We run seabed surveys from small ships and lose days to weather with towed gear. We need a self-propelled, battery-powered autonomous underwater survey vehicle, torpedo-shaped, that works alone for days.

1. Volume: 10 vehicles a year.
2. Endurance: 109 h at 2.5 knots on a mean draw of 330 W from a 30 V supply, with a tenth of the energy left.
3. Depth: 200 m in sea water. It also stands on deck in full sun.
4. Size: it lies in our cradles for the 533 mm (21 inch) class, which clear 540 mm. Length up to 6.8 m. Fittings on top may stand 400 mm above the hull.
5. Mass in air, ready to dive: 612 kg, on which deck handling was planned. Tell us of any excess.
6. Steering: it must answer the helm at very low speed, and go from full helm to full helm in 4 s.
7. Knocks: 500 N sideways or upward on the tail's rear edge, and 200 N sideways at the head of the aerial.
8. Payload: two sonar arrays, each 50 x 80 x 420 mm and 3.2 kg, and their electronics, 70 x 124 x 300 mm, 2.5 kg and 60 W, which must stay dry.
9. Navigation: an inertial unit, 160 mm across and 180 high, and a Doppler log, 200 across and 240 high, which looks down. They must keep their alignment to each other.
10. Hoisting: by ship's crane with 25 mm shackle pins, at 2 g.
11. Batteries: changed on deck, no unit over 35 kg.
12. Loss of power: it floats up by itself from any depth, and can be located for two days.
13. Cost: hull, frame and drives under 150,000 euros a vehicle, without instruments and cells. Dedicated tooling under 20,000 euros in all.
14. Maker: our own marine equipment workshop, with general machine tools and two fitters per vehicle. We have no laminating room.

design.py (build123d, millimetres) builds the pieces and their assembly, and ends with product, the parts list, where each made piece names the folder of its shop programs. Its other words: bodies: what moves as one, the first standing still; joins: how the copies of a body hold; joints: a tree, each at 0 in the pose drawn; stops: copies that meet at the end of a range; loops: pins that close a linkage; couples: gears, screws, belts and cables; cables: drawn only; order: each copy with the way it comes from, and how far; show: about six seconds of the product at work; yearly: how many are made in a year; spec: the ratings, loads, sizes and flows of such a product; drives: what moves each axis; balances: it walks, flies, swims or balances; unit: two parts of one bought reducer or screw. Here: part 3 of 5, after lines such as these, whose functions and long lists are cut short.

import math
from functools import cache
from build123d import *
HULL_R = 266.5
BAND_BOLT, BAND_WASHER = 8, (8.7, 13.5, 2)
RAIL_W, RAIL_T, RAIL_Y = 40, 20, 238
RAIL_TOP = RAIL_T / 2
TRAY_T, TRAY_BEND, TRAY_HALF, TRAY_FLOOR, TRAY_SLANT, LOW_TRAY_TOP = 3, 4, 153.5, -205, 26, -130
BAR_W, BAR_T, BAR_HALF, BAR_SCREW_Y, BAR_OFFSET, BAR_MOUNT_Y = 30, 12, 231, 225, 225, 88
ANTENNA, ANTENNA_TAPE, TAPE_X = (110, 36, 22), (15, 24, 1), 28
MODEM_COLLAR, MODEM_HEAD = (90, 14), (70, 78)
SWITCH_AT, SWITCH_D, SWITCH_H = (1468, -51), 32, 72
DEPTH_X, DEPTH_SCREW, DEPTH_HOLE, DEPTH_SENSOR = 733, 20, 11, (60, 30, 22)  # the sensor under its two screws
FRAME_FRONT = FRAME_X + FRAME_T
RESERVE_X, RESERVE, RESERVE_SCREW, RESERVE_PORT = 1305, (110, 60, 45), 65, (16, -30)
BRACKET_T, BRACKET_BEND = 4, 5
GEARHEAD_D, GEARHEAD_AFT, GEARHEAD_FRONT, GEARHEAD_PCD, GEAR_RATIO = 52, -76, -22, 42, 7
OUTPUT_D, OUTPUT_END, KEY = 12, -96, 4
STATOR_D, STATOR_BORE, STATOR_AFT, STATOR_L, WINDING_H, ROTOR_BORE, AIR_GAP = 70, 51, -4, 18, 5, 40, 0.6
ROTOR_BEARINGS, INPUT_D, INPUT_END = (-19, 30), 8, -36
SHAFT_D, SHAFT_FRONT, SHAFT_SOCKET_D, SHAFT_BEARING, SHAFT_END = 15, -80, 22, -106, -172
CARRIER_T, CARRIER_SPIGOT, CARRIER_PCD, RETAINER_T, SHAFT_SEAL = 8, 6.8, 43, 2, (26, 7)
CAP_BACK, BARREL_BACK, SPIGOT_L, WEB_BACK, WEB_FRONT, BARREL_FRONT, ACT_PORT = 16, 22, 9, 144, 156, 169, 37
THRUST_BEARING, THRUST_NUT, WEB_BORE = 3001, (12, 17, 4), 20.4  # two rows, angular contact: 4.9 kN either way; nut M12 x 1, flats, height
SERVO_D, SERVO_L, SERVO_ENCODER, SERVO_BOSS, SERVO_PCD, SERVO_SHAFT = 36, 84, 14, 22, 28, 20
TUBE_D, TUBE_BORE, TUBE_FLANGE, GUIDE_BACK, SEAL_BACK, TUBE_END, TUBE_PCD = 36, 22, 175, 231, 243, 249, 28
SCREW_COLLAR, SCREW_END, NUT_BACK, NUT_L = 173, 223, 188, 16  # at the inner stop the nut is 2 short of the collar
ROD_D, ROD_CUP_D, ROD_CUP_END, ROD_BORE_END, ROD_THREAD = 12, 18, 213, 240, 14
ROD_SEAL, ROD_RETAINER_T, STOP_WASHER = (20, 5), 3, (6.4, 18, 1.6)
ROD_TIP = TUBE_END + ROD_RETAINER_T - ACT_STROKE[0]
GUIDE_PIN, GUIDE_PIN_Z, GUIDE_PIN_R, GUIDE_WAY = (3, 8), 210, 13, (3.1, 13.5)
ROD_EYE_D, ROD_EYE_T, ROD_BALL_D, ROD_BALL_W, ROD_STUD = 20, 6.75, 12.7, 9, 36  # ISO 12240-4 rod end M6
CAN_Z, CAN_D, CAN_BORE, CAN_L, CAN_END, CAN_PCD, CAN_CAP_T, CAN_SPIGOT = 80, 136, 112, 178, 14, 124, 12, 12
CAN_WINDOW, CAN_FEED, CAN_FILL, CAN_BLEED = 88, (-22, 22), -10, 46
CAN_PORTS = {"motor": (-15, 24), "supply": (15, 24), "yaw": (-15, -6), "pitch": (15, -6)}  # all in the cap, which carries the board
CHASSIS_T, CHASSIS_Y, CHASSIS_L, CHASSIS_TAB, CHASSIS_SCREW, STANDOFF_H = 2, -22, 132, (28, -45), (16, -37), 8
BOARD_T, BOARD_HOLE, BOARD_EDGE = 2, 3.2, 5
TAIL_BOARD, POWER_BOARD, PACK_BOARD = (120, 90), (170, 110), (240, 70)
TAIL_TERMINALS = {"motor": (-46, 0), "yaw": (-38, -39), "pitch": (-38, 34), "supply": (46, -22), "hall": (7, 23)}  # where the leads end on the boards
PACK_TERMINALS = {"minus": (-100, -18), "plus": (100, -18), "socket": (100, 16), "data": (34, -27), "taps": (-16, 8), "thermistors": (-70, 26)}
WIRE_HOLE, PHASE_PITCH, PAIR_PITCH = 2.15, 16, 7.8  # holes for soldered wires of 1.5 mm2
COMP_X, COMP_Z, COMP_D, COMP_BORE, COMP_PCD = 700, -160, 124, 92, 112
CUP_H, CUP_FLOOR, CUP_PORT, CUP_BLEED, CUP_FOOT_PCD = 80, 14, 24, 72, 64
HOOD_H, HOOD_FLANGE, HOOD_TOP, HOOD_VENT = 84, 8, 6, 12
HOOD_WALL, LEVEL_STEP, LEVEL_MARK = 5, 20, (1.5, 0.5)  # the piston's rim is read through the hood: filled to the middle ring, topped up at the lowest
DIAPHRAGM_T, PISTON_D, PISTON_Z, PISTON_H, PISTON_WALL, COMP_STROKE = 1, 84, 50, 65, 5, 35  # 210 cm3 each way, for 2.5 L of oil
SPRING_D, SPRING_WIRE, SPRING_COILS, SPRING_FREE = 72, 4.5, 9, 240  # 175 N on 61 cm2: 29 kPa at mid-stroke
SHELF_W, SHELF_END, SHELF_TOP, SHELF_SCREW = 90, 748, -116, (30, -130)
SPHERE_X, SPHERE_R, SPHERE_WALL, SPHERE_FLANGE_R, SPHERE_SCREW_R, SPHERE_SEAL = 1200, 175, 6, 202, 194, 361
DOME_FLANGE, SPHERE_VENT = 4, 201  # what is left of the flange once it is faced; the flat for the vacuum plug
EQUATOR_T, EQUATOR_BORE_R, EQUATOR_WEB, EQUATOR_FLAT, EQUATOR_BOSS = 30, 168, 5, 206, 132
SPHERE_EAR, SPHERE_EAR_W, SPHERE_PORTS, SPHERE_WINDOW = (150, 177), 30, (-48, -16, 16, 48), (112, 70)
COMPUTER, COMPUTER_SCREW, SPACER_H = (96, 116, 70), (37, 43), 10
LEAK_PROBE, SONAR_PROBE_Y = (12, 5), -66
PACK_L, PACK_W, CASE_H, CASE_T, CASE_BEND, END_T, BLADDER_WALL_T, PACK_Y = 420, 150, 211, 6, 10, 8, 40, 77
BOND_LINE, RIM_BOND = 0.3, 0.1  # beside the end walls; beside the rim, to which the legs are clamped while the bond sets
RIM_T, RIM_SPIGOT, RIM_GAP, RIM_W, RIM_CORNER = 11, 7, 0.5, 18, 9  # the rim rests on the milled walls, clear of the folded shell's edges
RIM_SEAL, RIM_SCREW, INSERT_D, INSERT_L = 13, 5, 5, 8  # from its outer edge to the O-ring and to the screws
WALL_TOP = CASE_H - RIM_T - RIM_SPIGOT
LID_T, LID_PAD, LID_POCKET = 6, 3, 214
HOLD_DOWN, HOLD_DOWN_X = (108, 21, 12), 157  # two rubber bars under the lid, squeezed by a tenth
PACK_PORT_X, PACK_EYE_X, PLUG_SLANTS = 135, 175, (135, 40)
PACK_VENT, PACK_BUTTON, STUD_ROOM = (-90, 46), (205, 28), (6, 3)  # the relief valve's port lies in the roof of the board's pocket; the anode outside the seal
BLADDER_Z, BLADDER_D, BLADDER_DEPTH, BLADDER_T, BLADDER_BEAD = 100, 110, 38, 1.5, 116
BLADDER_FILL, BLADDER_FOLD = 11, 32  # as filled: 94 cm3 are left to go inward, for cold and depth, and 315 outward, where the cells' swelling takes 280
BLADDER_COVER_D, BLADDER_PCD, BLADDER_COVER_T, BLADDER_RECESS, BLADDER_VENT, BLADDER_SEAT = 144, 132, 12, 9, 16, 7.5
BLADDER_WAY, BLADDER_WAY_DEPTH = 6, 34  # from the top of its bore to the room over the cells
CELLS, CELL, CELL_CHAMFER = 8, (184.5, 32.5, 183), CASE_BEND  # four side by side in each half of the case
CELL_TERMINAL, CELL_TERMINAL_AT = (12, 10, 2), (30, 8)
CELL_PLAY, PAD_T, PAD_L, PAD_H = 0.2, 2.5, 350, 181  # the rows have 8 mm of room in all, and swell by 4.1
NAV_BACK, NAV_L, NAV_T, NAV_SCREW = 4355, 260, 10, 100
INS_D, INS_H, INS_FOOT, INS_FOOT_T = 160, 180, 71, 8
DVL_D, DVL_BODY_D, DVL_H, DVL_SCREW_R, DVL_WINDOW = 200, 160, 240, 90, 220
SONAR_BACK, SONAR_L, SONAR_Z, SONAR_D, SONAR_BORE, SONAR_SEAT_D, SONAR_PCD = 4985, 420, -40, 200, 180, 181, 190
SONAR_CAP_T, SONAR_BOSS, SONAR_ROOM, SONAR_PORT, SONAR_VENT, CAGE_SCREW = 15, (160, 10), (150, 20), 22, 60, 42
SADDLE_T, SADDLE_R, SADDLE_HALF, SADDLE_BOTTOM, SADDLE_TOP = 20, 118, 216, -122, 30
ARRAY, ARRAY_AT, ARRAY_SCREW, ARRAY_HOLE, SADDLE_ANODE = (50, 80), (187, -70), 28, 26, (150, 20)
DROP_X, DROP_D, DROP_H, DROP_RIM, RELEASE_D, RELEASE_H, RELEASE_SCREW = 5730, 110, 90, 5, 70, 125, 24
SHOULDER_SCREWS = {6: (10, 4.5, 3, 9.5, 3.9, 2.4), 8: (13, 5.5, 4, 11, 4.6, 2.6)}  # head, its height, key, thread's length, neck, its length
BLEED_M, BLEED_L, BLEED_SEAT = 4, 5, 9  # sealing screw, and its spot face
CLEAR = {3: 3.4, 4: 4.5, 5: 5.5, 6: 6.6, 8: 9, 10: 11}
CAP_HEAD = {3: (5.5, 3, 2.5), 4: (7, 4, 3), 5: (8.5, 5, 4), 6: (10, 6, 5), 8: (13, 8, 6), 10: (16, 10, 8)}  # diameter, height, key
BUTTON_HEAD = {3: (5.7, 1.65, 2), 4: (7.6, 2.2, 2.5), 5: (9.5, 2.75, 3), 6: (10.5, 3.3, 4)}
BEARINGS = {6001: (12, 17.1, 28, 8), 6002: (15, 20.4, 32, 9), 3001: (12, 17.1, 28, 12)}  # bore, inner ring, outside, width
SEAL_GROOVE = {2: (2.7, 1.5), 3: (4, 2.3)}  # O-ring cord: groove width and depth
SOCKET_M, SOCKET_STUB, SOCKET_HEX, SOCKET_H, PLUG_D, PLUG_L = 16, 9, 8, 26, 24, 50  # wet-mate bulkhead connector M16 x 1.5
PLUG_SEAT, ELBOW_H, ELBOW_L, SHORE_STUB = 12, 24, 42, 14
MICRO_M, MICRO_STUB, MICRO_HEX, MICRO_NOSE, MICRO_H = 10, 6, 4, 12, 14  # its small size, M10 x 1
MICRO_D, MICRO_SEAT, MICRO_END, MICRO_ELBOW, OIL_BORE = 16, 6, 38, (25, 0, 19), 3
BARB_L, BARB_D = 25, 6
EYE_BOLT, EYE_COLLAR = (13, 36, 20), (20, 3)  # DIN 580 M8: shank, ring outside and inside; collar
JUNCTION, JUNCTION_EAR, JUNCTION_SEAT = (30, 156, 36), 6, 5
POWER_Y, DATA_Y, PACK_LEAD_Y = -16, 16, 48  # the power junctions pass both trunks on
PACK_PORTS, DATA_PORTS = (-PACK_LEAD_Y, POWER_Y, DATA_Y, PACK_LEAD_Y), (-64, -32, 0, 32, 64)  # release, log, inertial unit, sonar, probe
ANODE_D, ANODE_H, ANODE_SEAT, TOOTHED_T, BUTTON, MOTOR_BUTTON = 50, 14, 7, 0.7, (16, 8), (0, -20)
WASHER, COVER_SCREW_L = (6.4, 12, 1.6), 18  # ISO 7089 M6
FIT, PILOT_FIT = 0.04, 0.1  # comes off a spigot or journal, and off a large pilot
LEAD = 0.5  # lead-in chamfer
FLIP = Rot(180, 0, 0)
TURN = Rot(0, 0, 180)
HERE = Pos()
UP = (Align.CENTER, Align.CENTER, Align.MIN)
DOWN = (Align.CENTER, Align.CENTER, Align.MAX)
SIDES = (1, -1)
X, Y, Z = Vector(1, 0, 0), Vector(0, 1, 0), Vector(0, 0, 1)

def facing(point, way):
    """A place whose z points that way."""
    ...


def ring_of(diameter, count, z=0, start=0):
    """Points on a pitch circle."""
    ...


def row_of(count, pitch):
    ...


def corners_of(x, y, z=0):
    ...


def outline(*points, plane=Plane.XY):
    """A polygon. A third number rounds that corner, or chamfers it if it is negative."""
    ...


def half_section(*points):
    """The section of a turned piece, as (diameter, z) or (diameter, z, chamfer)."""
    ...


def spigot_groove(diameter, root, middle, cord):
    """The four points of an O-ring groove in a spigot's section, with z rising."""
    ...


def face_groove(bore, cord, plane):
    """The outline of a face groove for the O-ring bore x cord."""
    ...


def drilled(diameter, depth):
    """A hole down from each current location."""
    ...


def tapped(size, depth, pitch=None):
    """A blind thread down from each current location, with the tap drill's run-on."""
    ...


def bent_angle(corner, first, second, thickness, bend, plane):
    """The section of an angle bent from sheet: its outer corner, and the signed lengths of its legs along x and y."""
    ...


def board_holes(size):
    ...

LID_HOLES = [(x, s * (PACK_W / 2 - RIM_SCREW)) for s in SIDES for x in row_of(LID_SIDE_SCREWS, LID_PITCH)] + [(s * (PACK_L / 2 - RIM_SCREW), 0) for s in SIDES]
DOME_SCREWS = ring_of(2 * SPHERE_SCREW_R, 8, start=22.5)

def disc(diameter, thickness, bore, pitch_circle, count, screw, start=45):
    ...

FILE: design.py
def make_actuator_rod():
    """The lead screw's nut screws into the cup, with thread lock; the rod end screws into the tip."""
    back, rod = NUT_BACK + 2, ROD_D - FIT
    with BuildPart() as piece:
        revolve(half_section((0, back), (ROD_CUP_D, back, LEAD), (ROD_CUP_D, ROD_CUP_END, LEAD), (rod, ROD_CUP_END), (rod, ROD_TIP, 1), (0, ROD_TIP)), Axis.Z)
        with Locations(Pos(0, 0, back) * FLIP):
            tapped(14, NUT_L - 0.5, 1)
            drilled(8.5, ROD_BORE_END + 2 - back)
        with Locations((0, 0, ROD_TIP)):
            tapped(6, ROD_THREAD)
        with Locations(facing((ROD_CUP_D / 2, 0, GUIDE_PIN_Z), (1, 0, 0))):
            drilled(GUIDE_PIN[0], ROD_CUP_D / 2)
    return piece.part


def make_rod_retainer():
    return disc(TUBE_D, ROD_RETAINER_T, ROD_D + 1, TUBE_PCD, 4, 3)


# ================================================================ controller can and compensator
CAN_FACE = CAN_CAP_T + CAN_SPIGOT
CAN_SCREW_Z = 6


def make_can_cap():
    spigot = CAN_BORE - 0.1
    with BuildPart() as cap:
        revolve(half_section((0, 0), (CAN_D, 0, LEAD), (CAN_D, CAN_CAP_T), (spigot, CAN_CAP_T), *spigot_groove(spigot, CAN_BORE - 5, CAN_FACE - 6, 3), (spigot, CAN_FACE, 1), (0, CAN_FACE)), Axis.Z)
        with Locations(*[Pos(p) * FLIP for p in ring_of(CAN_PCD, 4)]):
            drilled(CLEAR[5], CAN_CAP_T)
            drilled(9.5, CAN_SCREW_Z)
        with Locations(*[Pos(p) * FLIP for p in ring_of(CAN_PCD, 4, start=45)]):
            drilled(5, CAN_CAP_T)
        for names, thread, pitch in ((("motor", "supply"), SOCKET_M, 1.5), (("yaw", "pitch"), MICRO_M, 1)):
            with Locations(*[Pos(*CAN_PORTS[name]) * FLIP for name in names]):
                drilled(thread, SOCKET_STUB + 3)
                drilled(thread - pitch, CAN_FACE)
        with Locations(*[(s * CHASSIS_SCREW[0], CHASSIS_SCREW[1], CAN_FACE) for s in SIDES]):
            tapped(4, 9.5)
    return cap.part


def make_controller_can():
    with BuildPart() as can:
        revolve(half_section((CAN_BORE, CAN_CAP_T, 1), (CAN_D, CAN_CAP_T, LEAD), (CAN_D, CAN_L, 3), (0, CAN_L), (0, CAN_L - CAN_END), (CAN_BORE, CAN_L - CAN_END)), Axis.Z)
        with Locations(*[Pos(p) * FLIP for p in ring_of(CAN_PCD, 4, CAN_CAP_T)]):
            tapped(5, 16)
        with Locations((*CAN_FEED, CAN_L), (0, CAN_FILL, CAN_L), (0, CAN_BLEED, CAN_L)):
            drilled(10, CAN_END)  # M10 x 1 for the feed hose, the fill valve and the bleed plug
    return can.part


TAIL_BOARD_AT = Location(Plane((0, CHASSIS_Y - CHASSIS_T + STANDOFF_H, CAN_FACE + 10 + TAIL_BOARD[0] / 2), (0, 0, 1), (0, 1, 0)))


def make_board_chassis():
    """In the can's coordinates."""
    with BuildPart() as chassis:
        extrude(bent_angle((CHASSIS_Y, CAN_FACE), CHASSIS_TAB[1] - CHASSIS_Y, 12, CHASSIS_T, CHASSIS_T, Plane.YZ), CHASSIS_TAB[0], both=True)
        with Locations((0, CHASSIS_Y, CAN_FACE + 8)):
            Box(TAIL_BOARD[1] + 4, CHASSIS_T, CHASSIS_L - 6, align=(Align.CENTER, Align.MAX, Align.MIN))
        with Locations(*[(s * CHASSIS_SCREW[0], CHASSIS_SCREW[1], CAN_FACE + CHASSIS_T) for s in SIDES]):
            drilled(CLEAR[4], CHASSIS_T)
        with Locations(*[TAIL_BOARD_AT * Pos(p) for p in board_holes(TAIL_BOARD)]):
            drilled(4.2, STANDOFF_H)
    return chassis.part


def bare_board(size, wires=()):
    with BuildPart() as board:
        with BuildSketch():
            Rectangle(*size)
            with Locations(*board_holes(size)):
                Circle(BOARD_HOLE / 2, mode=Mode.SUBTRACT)
            for wire in wires:
                with Locations(wire):
                    Circle(WIRE_HOLE / 2, mode=Mode.SUBTRACT)
        extrude(amount=BOARD_T)
    return board.part


def make_tail_board():
    x, y = TAIL_TERMINALS["motor"]
    return bare_board(TAIL_BOARD, [(x, y + step) for step in row_of(3, PHASE_PITCH)])


def make_power_board():
    return bare_board(POWER_BOARD)


def make_pack_board():
    x, y = PACK_TERMINALS["socket"]
    return bare_board(PACK_BOARD, [PACK_TERMINALS["minus"], PACK_TERMINALS["plus"], *[(x, y + step) for step in row_of(2, PAIR_PITCH)]])


def make_compensator_shelf():
    """In hull coordinates."""
    with BuildPart() as shelf:
        extrude(bent_angle((FRAME_FRONT, COMP_Z - BRACKET_T), SHELF_END - FRAME_FRONT, SHELF_TOP - COMP_Z + BRACKET_T, BRACKET_T, BRACKET_BEND, Plane.XZ), SHELF_W / 2, both=True)
        with Locations(*[facing((FRAME_FRONT, s * SHELF_SCREW[0], SHELF_SCREW[1]), (-1, 0, 0)) for s in SIDES], *[(COMP_X + x, y, COMP_Z) for x, y, _ in ring_of(CUP_FOOT_PCD, 3)]):
            drilled(CLEAR[6], BRACKET_T)
    return shelf.part


def make_compensator_cup():
    with BuildPart() as cup:
        revolve(half_section((0, 0), (COMP_D, 0, 1), (COMP_D, CUP_H, LEAD), (COMP_BORE, CUP_H, 1), (COMP_BORE, CUP_FLOOR), (0, CUP_FLOOR)), Axis.Z)
        with Locations(*ring_of(COMP_PCD, 6, CUP_H, 30)):
            tapped(4, 13)
        with Locations(*[Pos(p) * FLIP for p in ring_of(CUP_FOOT_PCD, 3)]):
            tapped(6, 8)
        with Locations(facing((COMP_D / 2, 0, CUP_PORT), (1, 0, 0))):
            drilled(17, 1)  # spot face
            drilled(10, 19)  # M10 x 1 for the hose fitting
        with Locations(facing((COMP_D / 2, 0, CUP_BLEED), X)):
            drilled(BLEED_SEAT, 1)
            drilled(BLEED_M, 19)
    return cup.part


HOOD_Z = CUP_H + DIAPHRAGM_T
SPRING_SEAT = SPRING_D + 3  # room for the coils to swell as they close
SPRING_L = HOOD_Z + HOOD_H - HOOD_TOP - PISTON_Z - PISTON_WALL
LEVELS = [PISTON_Z + PISTON_H - HOOD_Z + step for step in row_of(3, LEVEL_STEP)]


def make_compensator_hood():
    """Seats the spring and backs the diaphragm's fold; the sea enters through its top."""
    body, bore = COMP_BORE + 2 * HOOD_WALL, COMP_BORE
    with BuildPart() as hood:
        revolve(half_section((bore, 0, LEAD), (COMP_D, 0), (COMP_D, HOOD_FLANGE, LEAD), (body, HOOD_FLANGE), (body, HOOD_H, 7), (HOOD_VENT, HOOD_H), (HOOD_VENT, HOOD_H - HOOD_TOP),
                             (SPRING_SEAT, HOOD_H - HOOD_TOP), (SPRING_SEAT, HOOD_H - HOOD_TOP - 6), (bore, HOOD_H - HOOD_TOP - 6)), Axis.Z)
        with Locations(*ring_of(COMP_PCD, 6, HOOD_FLANGE, 30)):
            drilled(CLEAR[4], HOOD_FLANGE)
        with BuildSketch(Plane.XZ):
            with Locations(*[(body / 2, z) for z in LEVELS]):
                Rectangle(2 * LEVEL_MARK[1], LEVEL_MARK[0])
        revolve(axis=Axis.Z, mode=Mode.SUBTRACT)
    return hood.part


def make_compensator_piston():
    bore = SPRING_SEAT
    with BuildPart() as piston:
        revolve(half_section((0, 0), (PISTON_D, 0, 2), (PISTON_D, PISTON_H, 1), (bore, PISTON_H, LEAD), (bore, PISTON_WALL), (0, PISTON_WALL)), Axis.Z)
    return piston.part


def make_compensator_spring():
    with BuildPart() as spring:
        Cylinder(SPRING_D / 2, SPRING_L, align=UP)
        Cylinder(SPRING_D / 2 - SPRING_WIRE, SPRING_L, align=UP, mode=Mode.SUBTRACT)
    return spring.part


# ================================================================ main electronics sphere
def spun_dome():
    """A dome before its flange is faced."""
    under = DOME_FLANGE - SPHERE_WALL
    with BuildPart() as dome:
        with BuildSketch(Plane.XZ) as section:
            with Locations((0, -EQUATOR_T / 2)):
                Circle(SPHERE_R)
            with Locations((0, under)):
                Rectangle(SPHERE_FLANGE_R, SPHERE_WALL, align=Align.MIN)
                Rectangle(HULL_R, HULL_R, align=Align.MIN, mode=Mode.INTERSECT)
            with Locations((0, -EQUATOR_T / 2)):
                Circle(SPHERE_R - SPHERE_WALL, mode=Mode.SUBTRACT)
            for r, z, radius in ((SPHERE_R, DOME_FLANGE, SPHERE_WALL), (SPHERE_R - SPHERE_WALL, under, 2 * SPHERE_WALL)):
                fillet(section.vertices().sort_by_distance((r, z, 0))[0], radius)
        revolve(axis=Axis.Z)
    return dome.part


def make_dome():
    """Two domes and the equator ring make one sphere. The flange is faced to z = 0, so that the wall bears straight on the ring."""
    with BuildPart() as dome:
        add(spun_dome())
        split(bisect_by=Plane.XY)
        with Locations(*[(x, y, DOME_FLANGE) for x, y, _ in DOME_SCREWS]):
            drilled(CLEAR[6], DOME_FLANGE)
    return dome.part


WEB_TOP = EQUATOR_WEB - EQUATOR_T / 2
SPHERE_SOCKETS = dict(zip(("switch", "power", "reserve", "data", "shore", "spare", "depth", "tail"), [facing((s * EQUATOR_FLAT, y, 0), s * X) for s in SIDES for y in SPHERE_PORTS]))
SPHERE_PLUG = facing((0, SPHERE_VENT, 0), (0, 1, 0))


def make_equator_ring():
    top = EQUATOR_T / 2
    with BuildPart() as ring:
        with BuildSketch() as plan:
            Circle(SPHERE_FLANGE_R)
            RectangleRounded(2 * EQUATOR_FLAT, EQUATOR_BOSS, 2)
            for x, y, _ in corners_of(*SPHERE_EAR):
                with Locations(Pos(x, y) * Rot(0, 0, math.degrees(math.atan2(y, x))) * Pos(-25, 0)):
                    SlotCenterToCenter(50, SPHERE_EAR_W - 4)
            fillet([v for v in plan.vertices() if abs(math.hypot(v.X, v.Y) - SPHERE_FLANGE_R) < 0.01], 9)
            Rectangle(2 * HULL_R, 2 * SPHERE_VENT, mode=Mode.INTERSECT)
        extrude(amount=top, both=True)
        with Locations((0, 0, top)):
            drilled(2 * EQUATOR_BORE_R, EQUATOR_T - EQUATOR_WEB)
        for s in SIDES:
            extrude(face_groove(SPHERE_SEAL, 3, Plane.XY.offset(s * top)), -s * SEAL_GROOVE[3][1], mode=Mode.SUBTRACT)
        holes = {6: DOME_SCREWS, 8: corners_of(*SPHERE_EAR), 3: board_holes(POWER_BOARD), CLEAR[3]: corners_of(*COMPUTER_SCREW), SPHERE_WINDOW[1]: [(0, s * SPHERE_WINDOW[0], 0) for s in SIDES]}
        for d, points in holes.items():
            with Locations(*[(x, y, top) for x, y, _ in points]):
                drilled(d, EQUATOR_T)
        with Locations(*SPHERE_SOCKETS.values()):
            drilled(SOCKET_M, SOCKET_STUB + 3)  # M16 x 1.5
            drilled(SOCKET_M - 1.5, 52)
        with Locations(SPHERE_PLUG):
            drilled(10, 11)  # M10 x 1: the seals are tested by vacuum through here, and the sphere is vented before it is opened
            drilled(9, 40)
    return ring.part


# ================================================================ battery pack
CASE_INNER = PACK_W / 2 - CASE_T
STACK_X, CELL_TOP = (BLADDER_WALL_T - END_T) / 2, CASE_T + CELL[2]
CELL_X, CELL_Y = row_of(2, PACK_L - END_T - BLADDER_WALL_T - CELL[0] - 2 * CELL_PLAY), row_of(4, (2 * CASE_INNER - CELL[1] - 2 * CELL_PLAY) / 3)


def make_case_shell():
    half, top = PACK_W / 2, CASE_H - RIM_T - RIM_GAP
    with BuildPart() as shell:
        extrude(outline((-half, top), (-half, 0, CASE_BEND + CASE_T), (half, 0, CASE_BEND + CASE_T), (half, top), (CASE_INNER, top),
                        (CASE_INNER, CASE_T, CASE_BEND), (-CASE_INNER, CASE_T, CASE_BEND), (-CASE_INNER, top), plane=Plane.YZ), PACK_L / 2, both=True)
    return shell.part


def case_wall(thickness):
    """Drawn flat: x across the pack, y up, its outer face on z = 0."""
    half = CASE_INNER - BOND_LINE
    with BuildPart() as wall:
        extrude(outline((-half, WALL_TOP), (-half, CASE_T + 0.05, CASE_BEND), (half, CASE_T + 0.05, CASE_BEND), (half, WALL_TOP)), -thickness)
    return wall.part


def make_end_wall():
    return case_wall(END_T)


def make_bladder_wall():
    """The cover seats on this wall; the bladder's bead is squeezed in its groove like an O-ring."""
    with BuildPart() as wall:
        add(case_wall(BLADDER_WALL_T))
        with Locations((0, BLADDER_Z)):
            drilled(BLADDER_D + 1, BLADDER_WALL_T)
            drilled(BLADDER_BEAD + 3, BLADDER_T)
            with PolarLocations(BLADDER_PCD / 2, 6, 30):
                tapped(4, 18)
        extrude(face_groove(BLADDER_BEAD, 3, Plane((0, BLADDER_Z, 0))), -SEAL_GROOVE[3][1], mode=Mode.SUBTRACT)
        with Locations(facing((0, WALL_TOP, -BLADDER_WAY_DEPTH), Y)):
            drilled(BLADDER_WAY, WALL_TOP - BLADDER_Z)
    return wall.part


def make_bladder_cover():
    """Clamps the bladder's bead; the bladder turns inside out into its recess."""
    with BuildPart() as cover:
        add(disc(BLADDER_COVER_D, BLADDER_COVER_T, BLADDER_VENT, BLADDER_PCD, 6, 4, 30))
        with Locations(FLIP):
            drilled(BLADDER_D - 2 * BLADDER_T, BLADDER_RECESS)
        with Locations(*ring_of(BLADDER_PCD, 6, BLADDER_COVER_T, 30)):
            drilled(8, BLADDER_COVER_T - BLADDER_SEAT)
    return cover.part


def rim_line(inset):
    """A line round the rim, that far inside its outer edge."""
    with BuildSketch() as sketch:
        RectangleRounded(PACK_L - 2 * inset, PACK_W - 2 * inset, RIM_CORNER + RIM_W - inset)
    return sketch.sketch


def make_case_rim():
    """One milled face for the lid, on z = 0. Its spigot is bonded into the shell; the cell blocks pass through its opening."""
    width, depth = SEAL_GROOVE[3]
    with BuildPart() as rim:
        Box(PACK_L, PACK_W, RIM_T, align=DOWN)
        Box(PACK_L, 2 * (CASE_INNER - RIM_BOND), RIM_T + RIM_SPIGOT, align=DOWN)
        extrude(rim_line(RIM_W), -RIM_T - RIM_SPIGOT, mode=Mode.SUBTRACT)
        extrude(rim_line(RIM_SEAL - width / 2) - rim_line(RIM_SEAL + width / 2), -depth, mode=Mode.SUBTRACT)
        with Locations(*LID_HOLES):
            drilled(INSERT_D, INSERT_L + 1)
        with Locations(PACK_BUTTON):
            drilled(*STUD_ROOM)
    return rim.part


def make_cell_pad():
    """Bonded under the lid, across four cell blocks. Drawn flat: x across the pack, y up."""
    with BuildPart() as pad:
        Box(*HOLD_DOWN)
    return pad.part


PACK_BOARD_AT = Pos(0, 0, -LID_PAD) * FLIP  # in the lid's coordinates, parts downward

def make_pack_lid():
    """It seats on the rim with its face z = 0, and is the board's heat sink."""
    with BuildPart() as lid:
        with BuildSketch():
            RectangleRounded(PACK_L, PACK_W, 2)
        extrude(amount=LID_T)
        with BuildSketch():
            add(rim_line(RIM_W + 1))
            Rectangle(LID_POCKET, PACK_W, mode=Mode.SUBTRACT)
        extrude(amount=-LID_PAD)
        with Locations((0, 0, RAIL_TOP - TRAY_FLOOR - CASE_H)):
            Box(BAR_W + 0.4, PACK_W, LID_T, align=UP, mode=Mode.SUBTRACT)  # groove for the clamp bar
        with Locations(*[(*p, LID_T) for p in LID_HOLES]):
            drilled(CLEAR[4], LID_T)
        for x, d in ((PACK_PORT_X, SOCKET_M), (-PACK_PORT_X, 10), (PACK_EYE_X, 8), (-PACK_EYE_X, 8)):  # M16 x 1.5, M10 x 1 for the fill valve, M8 for the eyes
            with Locations((x, 0, LID_T)):
                drilled(d, LID_T + LID_PAD)
        for at, d in ((PACK_VENT, 10), (PACK_BUTTON, 5)):  # M10 x 1 for the relief valve, M5 for the anode
            with Locations((*at, LID_T)):
                drilled(d, LID_T)
        with Locations(*[PACK_BOARD_AT * Pos(p) for p in board_holes(PACK_BOARD)]):
            tapped(3, 5.5)
    return lid.part


# ================================================================ navigation bay and sonar payload
NAV_ANODE = (0, -175)


def make_navigation_plate():
    """One stiff plate for the inertial unit above and the Doppler log below."""
    with BuildPart() as plate:
        with BuildSketch():
            RectangleRounded(NAV_L, 2 * BAR_HALF, 5)
            Circle(50, mode=Mode.SUBTRACT)
        extrude(amount=NAV_T)
        for d, points in ((CLEAR[6], corners_of(NAV_SCREW, BAR_SCREW_Y) + ring_of(2 * DVL_SCREW_R, 4)), (6, corners_of(INS_FOOT, INS_FOOT) + [(*NAV_ANODE, 0)])):
            with Locations(*[(x, y, NAV_T) for x, y, _ in points]):
                drilled(d, NAV_T)
    return plate.part


ARRAY_HOLES = [(s * ARRAY_AT[0], ARRAY_AT[1] - SONAR_Z + k * ARRAY_SCREW) for s in SIDES for k in SIDES]


def make_saddle():
    """About the sonar housing's axis; its ears lie on the side rails."""
    side = [(SADDLE_HALF, SADDLE_BOTTOM - SONAR_Z, 10), (SADDLE_HALF, RAIL_TOP - SONAR_Z), (BAR_HALF, RAIL_TOP - SONAR_Z), (BAR_HALF, SADDLE_TOP - SONAR_Z)]
    with BuildPart() as saddle:
        with BuildSketch() as plan:
            add(outline(*side, *[(-p[0], *p[1:]) for p in reversed(side)]))
            Circle(SADDLE_R)
            fillet([v for v in plan.vertices() if abs(math.hypot(v.X, v.Y) - SADDLE_R) < 0.01], 20)
            Circle(SONAR_BOSS[0] / 2 + 0.2, mode=Mode.SUBTRACT)
        extrude(amount=SADDLE_T / 2, both=True)
        for d, points in ((CLEAR[5], ring_of(SONAR_PCD, 6)), (CLEAR[6], ARRAY_HOLES), (6, [SADDLE_ANODE]), (ARRAY_HOLE, [(s * ARRAY_AT[0], ARRAY_AT[1] - SONAR_Z) for s in SIDES])):
            with Locations(*[(*p[:2], SADDLE_T / 2) for p in points]):
                drilled(d, SADDLE_T)
        with Locations(*[facing((s * BAR_SCREW_Y, SADDLE_TOP - SONAR_Z, 0), (0, 1, 0)) for s in SIDES]):
            drilled(CLEAR[6], SADDLE_TOP - RAIL_TOP)
    return saddle.part


def make_sonar_tube():
    first, last, seat = SONAR_CAP_T, SONAR_L - SONAR_CAP_T, SONAR_CAP_T + 2
    with BuildPart() as tube:
        revolve(half_section((SONAR_SEAT_D, first, 1), (SONAR_D, first), (SONAR_D, last), (SONAR_SEAT_D, last, 1), (SONAR_SEAT_D, last - seat), (SONAR_BORE, last - seat),
                             (SONAR_BORE, first + seat), (SONAR_SEAT_D, first + seat)), Axis.Z)
        with Locations(*ring_of(SONAR_PCD, 6, last), *[Pos(p) * FLIP for p in ring_of(SONAR_PCD, 6, first)]):
            tapped(5, 11.5)
    return tube.part


SONAR_FLOOR = 2 * SONAR_CAP_T - SONAR_ROOM[1]
SONAR_PLUG = Pos(0, SONAR_VENT, -SONAR_BOSS[1]) * FLIP


def make_sonar_cap():
    spigot, end = SONAR_SEAT_D - 0.1, 2 * SONAR_CAP_T
    with BuildPart() as cap:
        revolve(half_section((0, -SONAR_BOSS[1]), (SONAR_BOSS[0], -SONAR_BOSS[1], 1), (SONAR_BOSS[0], 0), (SONAR_D, 0, LEAD), (SONAR_D, SONAR_CAP_T), (spigot, SONAR_CAP_T),
                             *spigot_groove(spigot, SONAR_SEAT_D - 5, end - 7, 3), (spigot, end, 1), (SONAR_ROOM[0], end), (SONAR_ROOM[0], SONAR_FLOOR), (0, SONAR_FLOOR)), Axis.Z)
        with Locations(*ring_of(SONAR_PCD, 6, SONAR_CAP_T)):
            drilled(CLEAR[5], SONAR_CAP_T)
        with Locations(*[Pos(s * SONAR_PORT, 0, -SONAR_BOSS[1]) * FLIP for s in SIDES]):
            drilled(SOCKET_M, SONAR_BOSS[1] + SONAR_FLOOR)  # M16 x 1.5
        with Locations(SONAR_PLUG):
            drilled(10, SONAR_BOSS[1] + SONAR_FLOOR)  # M10 x 1 for the vacuum plug
        with Locations(*corners_of(CAGE_SCREW, CAGE_SCREW, SONAR_FLOOR)):
            tapped(5, 9.5)
    return cap.part


# ================================================================ bought parts
@cache
def make_screw(standard, d, length):
    """ISO 4762 cap screw or ISO 7380 button screw; the head bears on z = 0."""
    head, high, key = (CAP_HEAD if standard == "ISO4762" else BUTTON_HEAD)[d]
    crown = [(head, high, 0.1 * d)] if standard == "ISO4762" else [(head, 0.15 * high), (0.9 * head, 0.4 * high), (0.5 * head, high)]
    with BuildPart() as screw:
        revolve(half_section((0, -length), (d, -length, min(0.12 * d, 0.6)), (d, 0), (head, 0), *crown, (0, high)), Axis.Z)
        with BuildSketch(Plane.XY.offset(high)):
            RegularPolygon(key / 2, 6, major_radius=False)
        extrude(amount=-0.55 * high, mode=Mode.SUBTRACT)
    return screw.part


def make_cover_screw():
    """Cap screw M6 x 18 with a captive washer, which bears on z = 0."""
    with BuildPart() as screw:
        with Locations((0, 0, WASHER[2])):
            add(make_screw("ISO4762", 6, COVER_SCREW_L))
        Cylinder(WASHER[1] / 2, WASHER[2], align=UP)
    return screw.part


def hexagon(flats, z=0):
    with BuildSketch(Plane.XY.offset(z)) as sketch:
        RegularPolygon(flats / 2, 6, major_radius=False)
    return sketch.sketch


def make_nut(d, flats, high, collar=0):
    with BuildPart() as nut:
        extrude(hexagon(flats), high)
        if collar:
            Cylinder(flats / 2 - 0.5, high + collar, align=UP)
        Hole(d / 2)
    return nut.part


def turned(*points):
    """A plain round part from its half section."""
    with BuildPart() as part:
        revolve(half_section(*points), Axis.Z)
    return part.part


def make_sleeve(bore, outside, length):
    return turned((bore, 0), (outside, 0), (outside, length), (bore, length))


def make_inner_ring(number):
    bore, land, _, width = BEARINGS[number]
    return make_sleeve(bore, land, width)


def make_outer_ring(number):
    _, land, outside, width = BEARINGS[number]
    return make_sleeve(land + 0.6, outside, width)


def make_thrust_outer_ring():
    """The cages stand back from its faces."""
    _, land, outside, width = BEARINGS[THRUST_BEARING]
    race = outside - 4.5
    return turned((land + 0.6, LEAD), (race, LEAD), (race, 0), (outside, 0), (outside, width), (race, width), (race, width - LEAD), (land + 0.6, width - LEAD))


def make_dowel(d, length):
    return turned((0, 0), (d, 0, 0.1 * d), (d, length, 0.1 * d), (0, length))


def make_o_ring(bore, cord):
    with BuildPart() as ring:
        Torus((bore + cord) / 2, cord / 2)
    return ring.part


def make_bush(bore, length, flange):
    """Flanged polymer bush; the flange seats on z = 0."""
    return turned((bore, 1 - length), (bore + 2, 1 - length, 0.4), (bore + 2, 0), (flange, 0), (flange, 1), (bore, 1))


def make_circlip(groove, lug, back):
    """DIN 471, 1 mm thick, sprung into its groove."""
    inner, gap, wide, hole = groove / 2, 3.3, 3.4, 1.7
    across = (gap + wide) / 2
    with BuildPart() as ring:
        with BuildSketch() as flat:
            with Locations((0, 0.2 * back)):
                Circle(inner + 0.8 * back)
            with Locations(*[(s * across, -0.6 * inner) for s in SIDES]):
                Rectangle(wide, inner + lug, align=(Align.CENTER, Align.MAX))
            Circle(inner + lug, mode=Mode.INTERSECT)
            Circle(inner, mode=Mode.SUBTRACT)
            Rectangle(gap, inner + 2 * lug, align=(Align.CENTER, Align.MAX), mode=Mode.SUBTRACT)
            fillet(flat.vertices(), 0.15 * back)
            with Locations(*[(s * across, -math.sqrt((inner + lug - hole) ** 2 - across ** 2)) for s in SIDES]):
                Circle(hole / 2, mode=Mode.SUBTRACT)
        extrude(amount=1)
    return ring.part


def make_shaft_seal():
    outside, width = SHAFT_SEAL
    return turned((SHAFT_D + 3, 0), (outside, 0, 0.4), (outside, width, 0.4), (outside - 3, width), (outside - 3, 2), (SHAFT_D + 4.2, 2), (SHAFT_D + 4.6, width - 0.4), (SHAFT_D + 3, width - 0.4), (SHAFT_D - 0.4, 5), (SHAFT_D + 2.8, 2))


def make_rod_seal():
    outside, high = ROD_SEAL
    return turned((ROD_D + 0.4, 0), (outside - 0.4, 0), (outside, 0.8 * high), (outside - 1, high), (ROD_D + 5.5, high), (ROD_D + 4, 0.55 * high), (ROD_D + 2.5, high), (ROD_D + 1, high), (ROD_D - 1.1, 0.8 * high))


def make_shoulder_screw(d, length, thread):
    """ISO 7379; the head bears on z = 0."""
    head, high, key, tail, neck, relief = SHOULDER_SCREWS[d]
    with BuildPart() as screw:
        revolve(half_section((0, -length - tail), (thread, -length - tail, LEAD), (thread, -length - relief), (neck, -length - relief), (neck, -length), (d - FIT, -length, 0.2), (d - FIT, 0),
                             (head, 0), (head, high, LEAD), (0, high)), Axis.Z)
        extrude(hexagon(key, high), -0.55 * high, mode=Mode.SUBTRACT)
    return screw.part


def make_rod_end():
    """The ball's centre is the origin, its bore runs along y, the stud points down."""
    with BuildPart() as end:
        Cylinder(ROD_EYE_D / 2, ROD_EYE_T, rotation=(90, 0, 0))
        with Locations((0, 0, -ROD_BALL_D / 2 - 1)):
            Cylinder(3, ROD_STUD - ROD_BALL_D / 2 - 1, align=DOWN)
        Sphere(ROD_BALL_D / 2 + 0.03, mode=Mode.SUBTRACT)
    return end.part


def make_rod_end_ball():
    with BuildPart() as ball:
        Sphere(ROD_BALL_D / 2)
        Box(ROD_BALL_D + 1, ROD_BALL_D + 1, ROD_BALL_W, mode=Mode.INTERSECT)
        Hole(3)
    return ball.part


def make_motor_stator():
    first, last = STATOR_AFT, STATOR_AFT + STATOR_L
    coil_in, coil_out = STATOR_BORE + 2.6, STATOR_D - 4
    return turned((STATOR_BORE, first), (coil_in, first), (coil_in, first - WINDING_H, 1.5), (coil_out, first - WINDING_H, 1.5), (coil_out, first), (STATOR_D - 0.05, first), (STATOR_D - 0.05, last),
                  (coil_out, last), (coil_out, last + WINDING_H + 2, 1.5), (coil_in, last + WINDING_H + 2, 1.5), (coil_in, last), (STATOR_BORE, last))


def make_motor_rotor():
    outer = STATOR_BORE / 2 - AIR_GAP
    with BuildPart() as rotor:
        with Locations((0, 0, STATOR_AFT + STATOR_L / 2)):
            Cylinder(outer, STATOR_L + 4)
            Hole(ROTOR_BORE / 2)
            with PolarLocations(outer, 20):
                Box(5, 0.5, STATOR_L + 4, mode=Mode.SUBTRACT)  # between the magnets
    return rotor.part


SUN_END, CARRIER_END = -50, -70


def make_gearhead_case():
    with BuildPart() as case:
        revolve(half_section((OUTPUT_D + 0.1, GEARHEAD_AFT), (GEARHEAD_D, GEARHEAD_AFT, LEAD), (GEARHEAD_D, GEARHEAD_FRONT, LEAD), (13, GEARHEAD_FRONT), (13, GEARHEAD_FRONT - 1.9), (16.1, GEARHEAD_FRONT - 1.9),
                             (16.1, SUN_END - 0.1), (30.1, SUN_END - 0.1), (30.1, CARRIER_END - 0.1), (OUTPUT_D + 0.1, CARRIER_END - 0.1)), Axis.Z)
        with Locations(*ring_of(GEARHEAD_PCD, 4, GEARHEAD_FRONT)):
            drilled(4, 10)
    return case.part


def make_gearhead_input():
    with BuildPart() as sun:
        with Locations((0, 0, SUN_END)):
            Cylinder(8, GEARHEAD_FRONT - 2 - SUN_END, align=UP)
        with BuildSketch(Plane.XY.offset(INPUT_END - 1)):
            Circle(INPUT_D / 2)
            with Locations((INPUT_D / 2 - 0.98, 0)):
                Rectangle(INPUT_D, INPUT_D, align=(Align.MIN, Align.CENTER), mode=Mode.SUBTRACT)
        extrude(amount=20, mode=Mode.SUBTRACT)
    return sun.part


def make_gearhead_output():
    with BuildPart() as output:
        revolve(half_section((0, OUTPUT_END), (OUTPUT_D, OUTPUT_END, LEAD), (OUTPUT_D, CARRIER_END), (30, CARRIER_END), (30, SUN_END - 0.2), (0, SUN_END - 0.2)), Axis.Z)
        with Locations((0, 0, OUTPUT_END + 2)):
            Box(OUTPUT_D / 2 + 1.5, KEY, 12, align=(Align.MIN, Align.CENTER, Align.MIN))
    return output.part


SERVO_BACK, SCREW_BACK = WEB_BACK - SERVO_L - SERVO_ENCODER, WEB_BACK + 6


def make_steering_motor():
    with BuildPart() as motor:
        revolve(half_section((0, SERVO_BACK), (SERVO_D - 4, SERVO_BACK), (SERVO_D - 4, WEB_BACK - SERVO_L), (SERVO_D, WEB_BACK - SERVO_L, 1), (SERVO_D, WEB_BACK, 0.4), (SERVO_BOSS, WEB_BACK),
                             (SERVO_BOSS, WEB_BACK + 2.5), (8.1, WEB_BACK + 2.5), (8.1, WEB_BACK - 7.1), (0, WEB_BACK - 7.1)), Axis.Z)
        with Locations(*ring_of(SERVO_PCD, 4, WEB_BACK, 45)):
            drilled(3, 7)
    return motor.part


def flatted(diameter, flat, z):
    with BuildSketch(Plane.XY.offset(z)) as sketch:
        Circle(diameter / 2)
        with Locations((flat, 0)):
            Rectangle(diameter, diameter, align=(Align.MIN, Align.CENTER), mode=Mode.SUBTRACT)
    return sketch.sketch


def make_steering_shaft():
    with BuildPart() as shaft:
        with Locations((0, 0, WEB_BACK - 7)):
            Cylinder(4, 12, align=UP)
        extrude(flatted(8, 3, WEB_BACK + 5), SERVO_SHAFT - 5)
    return shaft.part


def make_lead_screw():
    """Tr8 x 2, with a bearing journal that is bored for the motor's shaft and threaded for the nut."""
    back, collar = SCREW_BACK, WEB_FRONT + BEARINGS[THRUST_BEARING][3]
    with BuildPart() as screw:
        revolve(half_section((0, back), (12, back, LEAD), (12, collar), (16, collar), (16, SCREW_COLLAR),
                             (8, SCREW_COLLAR), (8, SCREW_END, 1), (0, SCREW_END)), Axis.Z)
        extrude(flatted(8.04, 3.02, back), WEB_BACK + SERVO_SHAFT + 0.5 - back, mode=Mode.SUBTRACT)
    return screw.part


def make_lead_nut():
    return turned((8.1, NUT_BACK), (ROD_CUP_D, NUT_BACK), (ROD_CUP_D, NUT_BACK + 2), (14, NUT_BACK + 2), (14, NUT_BACK + NUT_L, LEAD), (8.1, NUT_BACK + NUT_L))


def make_hose_fitting():
    with BuildPart() as fitting:
        revolve(half_section((0, -8), (10, -8, 0.6), (10, 0), (BARB_D, 0), (BARB_D, 9), (BARB_D + 1, 9), (BARB_D, 17), (BARB_D + 1, 17), (BARB_D - 0.2, BARB_L), (0, BARB_L)), Axis.Z)
        extrude(hexagon(14), 5)
        Hole(BARB_D / 2 - 1)
    return fitting.part


def make_fill_valve():
    with BuildPart() as valve:
        revolve(half_section((0, -8), (10, -8, 0.6), (10, 0), (11, 0), (11, 14), (9, 15), (9, 17), (11, 18), (11, 26, 1), (0, 26)), Axis.Z)
        extrude(hexagon(14), 8)
    return valve.part


def make_relief_valve():
    with BuildPart() as valve:
        revolve(half_section((0, -8), (10, -8, 0.6), (10, 0), (13, 0), (13, 18, 1.5), (0, 18)), Axis.Z)
        extrude(hexagon(14), 7)
    return valve.part


def make_eye_bolt():
    shank, outer, inner = EYE_BOLT
    with BuildPart() as bolt:
        revolve(half_section((0, -shank), (8, -shank, 0.75), (8, 0), (EYE_COLLAR[0], 0), EYE_COLLAR, (4, 2 * EYE_COLLAR[1]), (0, 2 * EYE_COLLAR[1])), Axis.Z)
        with Locations(facing((0, 0, outer / 2 + 0.5), Y)):
            Torus((outer + inner) / 4, (outer - inner) / 4)
    return bolt.part


def make_lid_insert():
    return turned((4, 0), (INSERT_D, 0), (INSERT_D, -INSERT_L), (4, -INSERT_L))


def make_lid_o_ring():
    path = rim_line(RIM_SEAL).wire()
    with BuildPart() as ring:
        with BuildSketch(Plane(path @ 0, z_dir=path % 0)):
            Circle(1.5)
        sweep(path=path)
    return ring.part


def make_fill_plug():
    with BuildPart() as plug:
        revolve(half_section((0, -8), (10, -8, 0.6), (10, 0), (14, 0), (14, 3, LEAD), (0, 3)), Axis.Z)
        extrude(hexagon(5, 3), -5, mode=Mode.SUBTRACT)
    return plug.part


def make_socket(stub=SOCKET_STUB):
    """Wet-mate bulkhead socket with a hexagon and a thread for the plug's locking sleeve."""
    with BuildPart() as socket:
        revolve(half_section((0, -stub), (SOCKET_M, -stub, 0.8), (SOCKET_M, 0), (18, 0), (18, SOCKET_H, LEAD), (0, SOCKET_H)), Axis.Z)
        extrude(hexagon(22), SOCKET_HEX)
    return socket.part


def micro_nose():
    """A small socket that is part of a unit, up from each current location."""
    Cylinder(MICRO_NOSE / 2, MICRO_H, align=UP)


def make_shore_socket():
    """A sealed feed-through, with a socket on each side."""
    with BuildPart() as socket:
        add(make_socket(SHORE_STUB))
        with Locations(Pos(0, 0, -SHORE_STUB) * FLIP):
            micro_nose()
    return socket.part


def make_micro_socket():
    with BuildPart() as socket:
        revolve(half_section((0, -MICRO_STUB), (MICRO_M, -MICRO_STUB, 0.6), (MICRO_M, 0), (0, 0)), Axis.Z)
        micro_nose()
        extrude(hexagon(13), MICRO_HEX)
    return socket.part


def ported(connector):
    """With a way for the oil beside its contacts."""
    with BuildPart() as part:
        add(connector)
        Hole(OIL_BORE / 2, PLUG_SEAT + PLUG_L)
    return part.part


def make_micro_plug():
    return turned((MICRO_NOSE, MICRO_SEAT), (MICRO_D, MICRO_SEAT), (MICRO_D, MICRO_END - 12), (9, MICRO_END), (0, MICRO_END), (0, MICRO_H), (MICRO_NOSE, MICRO_H))


def make_angled_hose_plug():
    """In its socket's coordinates; the hose leaves along +x."""
    length, _, high = MICRO_ELBOW
    with BuildPart() as plug:
        revolve(half_section((MICRO_NOSE, MICRO_SEAT), (MICRO_D, MICRO_SEAT), (MICRO_D, high + 5), (0, high + 5), (0, MICRO_H), (MICRO_NOSE, MICRO_H)), Axis.Z)
        with Locations(facing(MICRO_ELBOW, X)):
            Cylinder(4.5, length, align=DOWN)
            drilled(OIL_BORE, length)
        with Locations((0, 0, high + 2)):
            drilled(OIL_BORE + 0.5, high)
    return plug.part


def make_blanking_plug():
    return turned((18, PLUG_SEAT), (PLUG_D, PLUG_SEAT), (PLUG_D, SOCKET_H + 4, 2), (0, SOCKET_H + 4), (0, SOCKET_H), (18, SOCKET_H))


def make_plug():
    """In its socket's coordinates."""
    return turned((18, PLUG_SEAT), (PLUG_D, PLUG_SEAT), (PLUG_D, PLUG_SEAT + 28), (13, PLUG_SEAT + PLUG_L), (0, PLUG_SEAT + PLUG_L), (0, SOCKET_H), (18, SOCKET_H))


def make_angled_plug():
    """In its socket's coordinates; the lead leaves along +x."""
    with BuildPart() as plug:
        top = PLUG_SEAT + ELBOW_H + 10
        revolve(half_section((18, PLUG_SEAT), (PLUG_D, PLUG_SEAT), (PLUG_D, top, 3), (0, top), (0, SOCKET_H), (18, SOCKET_H)), Axis.Z)
        with Locations(facing((0, 0, PLUG_SEAT + ELBOW_H), (1, 0, 0))):
            Cone(8.5, 6, ELBOW_L, align=UP)
    return plug.part


def junction_socket(way, y):
    """On a junction's forward (1) or aft (-1) face."""
    return facing((way * JUNCTION_SEAT, y, JUNCTION[2] / 2), way * X)


POWER_SOCKETS = [junction_socket(way, y) for way in SIDES for y in PACK_PORTS]
DATA_SOCKETS = [junction_socket(1, y) for y in DATA_PORTS] + [junction_socket(-1, DATA_Y)]


def make_junction(sockets):
    with BuildPart() as block:
        Box(*JUNCTION, align=UP)
        Box(JUNCTION[0], 2 * BAR_MOUNT_Y + 18, JUNCTION_EAR, align=UP)
        with Locations(*sockets):
            Cylinder(9, SOCKET_H, align=UP)
        with Locations(*[(0, s * BAR_MOUNT_Y, JUNCTION_EAR) for s in SIDES]):
            drilled(CLEAR[6], JUNCTION_EAR)
    return block.part


RESERVE_SOCKETS = [facing((way * RESERVE[0] / 2, s * RESERVE_PORT[0], RESERVE_PORT[1]), way * X) for way, s in ((1, -1), (1, 1), (-1, 1))]  # sphere, mast, transducer


def make_reserve_battery():
    with BuildPart() as battery:
        Box(*RESERVE, align=DOWN)
        Box(2 * RESERVE_SCREW + 20, RAIL_T, JUNCTION_EAR, align=DOWN)
        with Locations(*RESERVE_SOCKETS):
            micro_nose()
        with Locations(*[(s * RESERVE_SCREW, 0) for s in SIDES]):
            drilled(CLEAR[6], JUNCTION_EAR)
    return battery.part


def make_toothed_washer():
    with BuildPart() as washer:
        with BuildSketch():
            Circle(5.5)
            Circle(WASHER[0] / 2, mode=Mode.SUBTRACT)
            with PolarLocations(5.5, 8):
                Rectangle(2.4, 1.6, mode=Mode.SUBTRACT)
        extrude(amount=TOOTHED_T)
    return washer.part


def make_button_anode():
    with BuildPart() as anode:
        revolve(half_section((0, -8), (5, -8, LEAD), (5, 0), (BUTTON[0], 0), (*BUTTON, 2), (0, BUTTON[1])), Axis.Z)
        extrude(hexagon(4, BUTTON[1]), -4, mode=Mode.SUBTRACT)
    return anode.part


def make_leak_probe():
    return turned((0, 0), (LEAK_PROBE[0], 0), (*LEAK_PROBE, LEAD), (0, LEAK_PROBE[1]))


def make_anode():
    return turned((CLEAR[6], 0), (ANODE_D, 0), (ANODE_D, ANODE_H, 4), (14, ANODE_H), (14, ANODE_SEAT), (CLEAR[6], ANODE_SEAT))


def make_spacer():
    with BuildPart() as spacer:
        extrude(hexagon(5.5), SPACER_H)
        Cylinder(1.5, EQUATOR_WEB, align=DOWN)
        with Locations((0, 0, SPACER_H)):
            drilled(3, 7)
    return spacer.part


def make_diaphragm():
    """Rolling diaphragm at mid-stroke, in the cup's coordinates; the oil holds its fold up between piston and hood."""
    t, inner, outer, fold = DIAPHRAGM_T, PISTON_D / 2, COMP_BORE / 2, HOOD_Z + COMP_STROKE / 2
    with BuildPart() as diaphragm:
        revolve(outline((0, PISTON_Z - t), (inner + t, PISTON_Z - t), (inner + t, fold - t, 0.9), (outer - t, fold - t, 0.9), (outer - t, CUP_H - 0.2), (COMP_D / 2, CUP_H - 0.2), (COMP_D / 2, HOOD_Z),
                        (outer, HOOD_Z), (outer, fold, 0.9 + t), (inner, fold, 0.9 + t), (inner, PISTON_Z), (0, PISTON_Z), plane=Plane.XZ), Axis.Z)
        with Locations(*ring_of(COMP_PCD, 6, HOOD_Z, 30)):
            drilled(CLEAR[4], 2 * t)
    return diaphragm.part


def make_bladder():
    """Top-hat bladder with a bead, rolled back as it is filled with empty cells; the cover lies on z = 0."""
    t, outer, bead, crown = BLADDER_T, BLADDER_D / 2, BLADDER_BEAD + 3, BLADDER_FILL - BLADDER_DEPTH
    inner, fold = outer - 3 * t, -BLADDER_FOLD
    with BuildPart() as bladder:
        revolve(outline((0, crown), (inner - t, crown), (inner - t, fold, 1.9 * t), (outer, fold, 1.9 * t), (outer, -t), (bead / 2, -t), (bead / 2, 0), (outer - t, 0),
                        (outer - t, fold + t, 0.9 * t), (inner, fold + t, 0.9 * t), (inner, crown + t, t), (0, crown + t), plane=Plane.XZ), Axis.Z)
        with Locations((0, 0, -SEAL_GROOVE[3][1] / 2)):
            Torus(bead / 2, 1.5)
    return bladder.part


CELL_TERMINALS = [(s * CELL_TERMINAL_AT[0], -CELL_TERMINAL_AT[1], CELL[2] + CELL_TERMINAL[2]) for s in (-1, 1)]  # plus, minus
# In series: across the front half from port to starboard, and back across the rear half
CELL_PLACES = [Pos(STACK_X + x, y, CASE_T) * (TURN if k % 2 == (x > 0) else HERE) for x in CELL_X[::-1] for k, y in enumerate(CELL_Y[::-1] if x > 0 else CELL_Y)]


def make_cell_block():
    """A moulded block of pouch cells in parallel; its chamfers clear the bends of the case."""
    with BuildPart() as block:
        Box(*CELL, align=UP)
        chamfer(block.edges().filter_by(Axis.X).group_by(Axis.Z)[0], CELL_CHAMFER)
        with Locations(*CELL_TERMINALS):
            Box(*CELL_TERMINAL, align=DOWN)
    return block.part


def make_swell_pad():
    """Three foam strips between the rows, slotted into one between the halves."""
    with BuildPart() as pad:
        with BuildSketch():
            with GridLocations(0, CELL_Y[1] - CELL_Y[0], 1, len(CELL_Y) - 1):
                Rectangle(PAD_L, PAD_T)
            Rectangle(PAD_T, HOLD_DOWN[0])
        extrude(amount=PAD_H)
    return pad.part


def make_computer():
    with BuildPart() as computer:
        Box(*COMPUTER, align=DOWN)
        with Locations(*corners_of(*COMPUTER_SCREW)):
            drilled(3, 8)
    return computer.part


def make_antenna():
    with BuildPart() as antenna:
        with BuildSketch():
            SlotOverall(*ANTENNA[:2])
        extrude(amount=ANTENNA[2])
    return antenna.part


def make_antenna_tape():
    with BuildPart() as tape:
        Box(*ANTENNA_TAPE, align=UP)
    return tape.part


def make_transducer_collar():
    return turned((0, -18), (24, -18, 1), (24, 0), (MODEM_COLLAR[0], 0), (*MODEM_COLLAR, 5), (0, MODEM_COLLAR[1]))


def make_transducer_head():
    top = MODEM_COLLAR[1] + MODEM_HEAD[1]
    return turned((0, MODEM_COLLAR[1]), (MODEM_HEAD[0], MODEM_COLLAR[1]), (MODEM_HEAD[0], top, 3), (0, top))


SWITCH_SOCKET, PROBE_SOCKET, RELEASE_SOCKET = Pos(0, 0, -16) * FLIP, Pos(0, 0, -32) * FLIP, Pos(0, 0, RAIL_T)


def make_switch():
    with BuildPart() as switch:
        revolve(half_section((0, -16), (SOCKET_M, -16, 0.8), (SOCKET_M, 0), (SWITCH_D, 0), (SWITCH_D, SWITCH_H, 3), (0, SWITCH_H)), Axis.Z)
        with Locations(SWITCH_SOCKET):
            micro_nose()
    return switch.part


def make_depth_sensor():
    with BuildPart() as sensor:
        Box(*DEPTH_SENSOR, align=DOWN)
        with Locations(*[(s * DEPTH_SCREW, 0) for s in SIDES]):
            drilled(5, 10)
    return sensor.part


def make_probe():
    """Sound-speed probe: a transducer and a reflector with an open path between them."""
    with BuildPart() as probe:
        revolve(half_section((0, -32), (SOCKET_M, -32, 0.8), (SOCKET_M, 0), (36, 0), (36, 130, 2), (0, 130)), Axis.Z)
        with Locations((0, 0, 95)):
            Box(40, 22, 50, mode=Mode.SUBTRACT)
        with Locations(PROBE_SOCKET):
            micro_nose()
    return probe.part


def make_release():
    with BuildPart() as release:
        revolve(half_section((0, -RELEASE_H), (RELEASE_D, -RELEASE_H, 1), (RELEASE_D, 0, 1), (14, 0), (14, RAIL_T), (0, RAIL_T)), Axis.Z)
        with Locations(RELEASE_SOCKET):
            micro_nose()
        with Locations(Pos(0, 0, -RELEASE_H) * FLIP):
            drilled(8, 14)
        with Locations(*[(0, s * RELEASE_SCREW) for s in SIDES]):
            drilled(6, 13)
    return release.part


INS_SOCKET, DVL_SOCKET = facing((PLUG_SEAT - 1 - INS_D / 2, 0, 40), -X), facing((DVL_BODY_D / 2 - 8, 0, -50), X)


def make_inertial_unit():
    with BuildPart() as unit:
        revolve(half_section((0, 0), (INS_D, 0), (INS_D, INS_H, 6), (0, INS_H)), Axis.Z)
        with BuildSketch():
            for angle in (45, -45):
                SlotCenterToCenter(2 * math.hypot(INS_FOOT, INS_FOOT), 22, rotation=angle)
            with Locations(*corners_of(INS_FOOT, INS_FOOT)):
                Circle(CLEAR[6] / 2, mode=Mode.SUBTRACT)
        extrude(amount=INS_FOOT_T)
        with Locations(INS_SOCKET):
            Cylinder(9, SOCKET_H, align=UP)
    return unit.part


def make_doppler_log():
    """Four beams in a Janus array, looking down."""
    body, face = DVL_BODY_D, 20 - DVL_H
    with BuildPart() as log:
        revolve(half_section((0, -DVL_H), (DVL_D, face), (DVL_D, face + 50), (body, face + 60), (body, -15), (DVL_D, -15), (DVL_D, 0), (0, 0)), Axis.Z)
        with Locations(*[Rot(0, 0, 45 + 90 * k) * Pos(55, 0, face + 1) * Rot(0, 160, 0) for k in range(4)]):
            Cylinder(34, 17, align=UP)
        with Locations(*ring_of(2 * DVL_SCREW_R, 4)):
            drilled(6, 13)
        with Locations(DVL_SOCKET):
            Cylinder(9, SOCKET_H, align=UP)
    return log.part


def make_sonar_array():
    with BuildPart() as array:
        with BuildSketch():
            RectangleRounded(*ARRAY, 6)
        extrude(amount=SONAR_L)
        with Locations((0, 0, SONAR_L)):
            Cylinder(8, SADDLE_T + 5, align=UP)
        with Locations(*[(0, s * ARRAY_SCREW, SONAR_L) for s in SIDES], *[Pos(0, s * ARRAY_SCREW) * FLIP for s in SIDES]):
            drilled(6, 18)
    return array.part


CAGE_STAND, CAGE_L = 50, 300


def make_card_cage():
    with BuildPart() as cage:
        with BuildSketch():
            RectangleRounded(2 * CAGE_SCREW + 14, 2 * CAGE_SCREW + 14, 7)
            Rectangle(2 * CAGE_SCREW - 14, 2 * CAGE_SCREW - 26, mode=Mode.SUBTRACT)
            with Locations(*corners_of(CAGE_SCREW, CAGE_SCREW)):
                Circle(CLEAR[5] / 2, mode=Mode.SUBTRACT)
        extrude(amount=4)
        with Locations(*[(0, s * (CAGE_SCREW - 10), 0) for s in SIDES]):
            Box(2 * CAGE_SCREW - 14, 6, CAGE_STAND, align=UP)
        with Locations((0, 0, CAGE_STAND)):
            Box(2 * CAGE_SCREW - 14, 2 * CAGE_SCREW + 40, CAGE_L - CAGE_STAND, align=UP)
    return cage.part


# ================================================================ places and order of assembly
# All screws are A4 stainless: (standard, thread, length). Threads, head seats and anode seats are masked from the anodising, and the screws
# go in with a conductive zinc paste, so that all of the frame and the housings hang on the anodes. A core in each oil hose bonds its drive.
# The lid of a pack touches no bare metal, and has an anode of its own.
SCREWS = {
    "Frame screw": ("ISO4762", 8, 30), "Hanger screw": ("ISO4762", 8, 35), "Spine screw": ("ISO4762", 8, 25), "Lifting rail screw": ("ISO4762", 8, 65),
    "Deck screw": ("ISO4762", 8, 100), "Bail screw": ("ISO4762", 10, 60), "Nose bail screw": ("ISO4762", 10, 70), "Anode screw": ("ISO4762", 6, 16),
    "Band bolt, nylon patch lock": ("ISO4762", BAND_BOLT, 45), "Tray screw": ("ISO7380", 6, 12), "Bracket screw, thread lock": ("ISO4762", 6, 16),
    "Cross member screw": ("ISO4762", 6, 30), "Foot screw": ("ISO4762", 6, 20), "Transducer screw": ("ISO4762", 6, 60), "Cup screw": ("ISO4762", 6, 10),
    "Dome screw": ("ISO4762", 6, 16), "Pitch bracket screw, thread lock": ("ISO4762", 6, 25), "Propeller screw, thread lock": ("ISO4762", 6, 50),
    "Gimbal screw, thread lock": ("ISO4762", 5, 20), "Arm screw, thread lock": ("ISO4762", 6, 35), "Hub screw, thread lock": ("ISO7380", 5, 12), "Can screw": ("ISO4762", 5, 20), "Can mount screw": ("ISO4762", 5, 25),
    "Depth sensor screw": ("ISO4762", 5, 35), "Sonar screw": ("ISO4762", 5, 45), "Cage screw": ("ISO4762", 5, 12),
    "Gearmotor screw": ("ISO4762", 4, 25), "Gearmotor mount screw": ("ISO4762", 4, 35), "Gearhead screw, thread lock": ("ISO4762", 4, 14), "Retainer screw": ("ISO4762", 4, 20),
    "Hood screw": ("ISO4762", 4, 20), "Chassis screw": ("ISO4762", 4, 10), "Lid screw": ("ISO4762", 4, 14), "Bladder screw": ("ISO4762", 4, 20),
    "Actuator screw": ("ISO4762", 3, 12), "Plate screw": ("ISO4762", 3, 10), "Board screw": ("ISO4762", 3, 6),
}
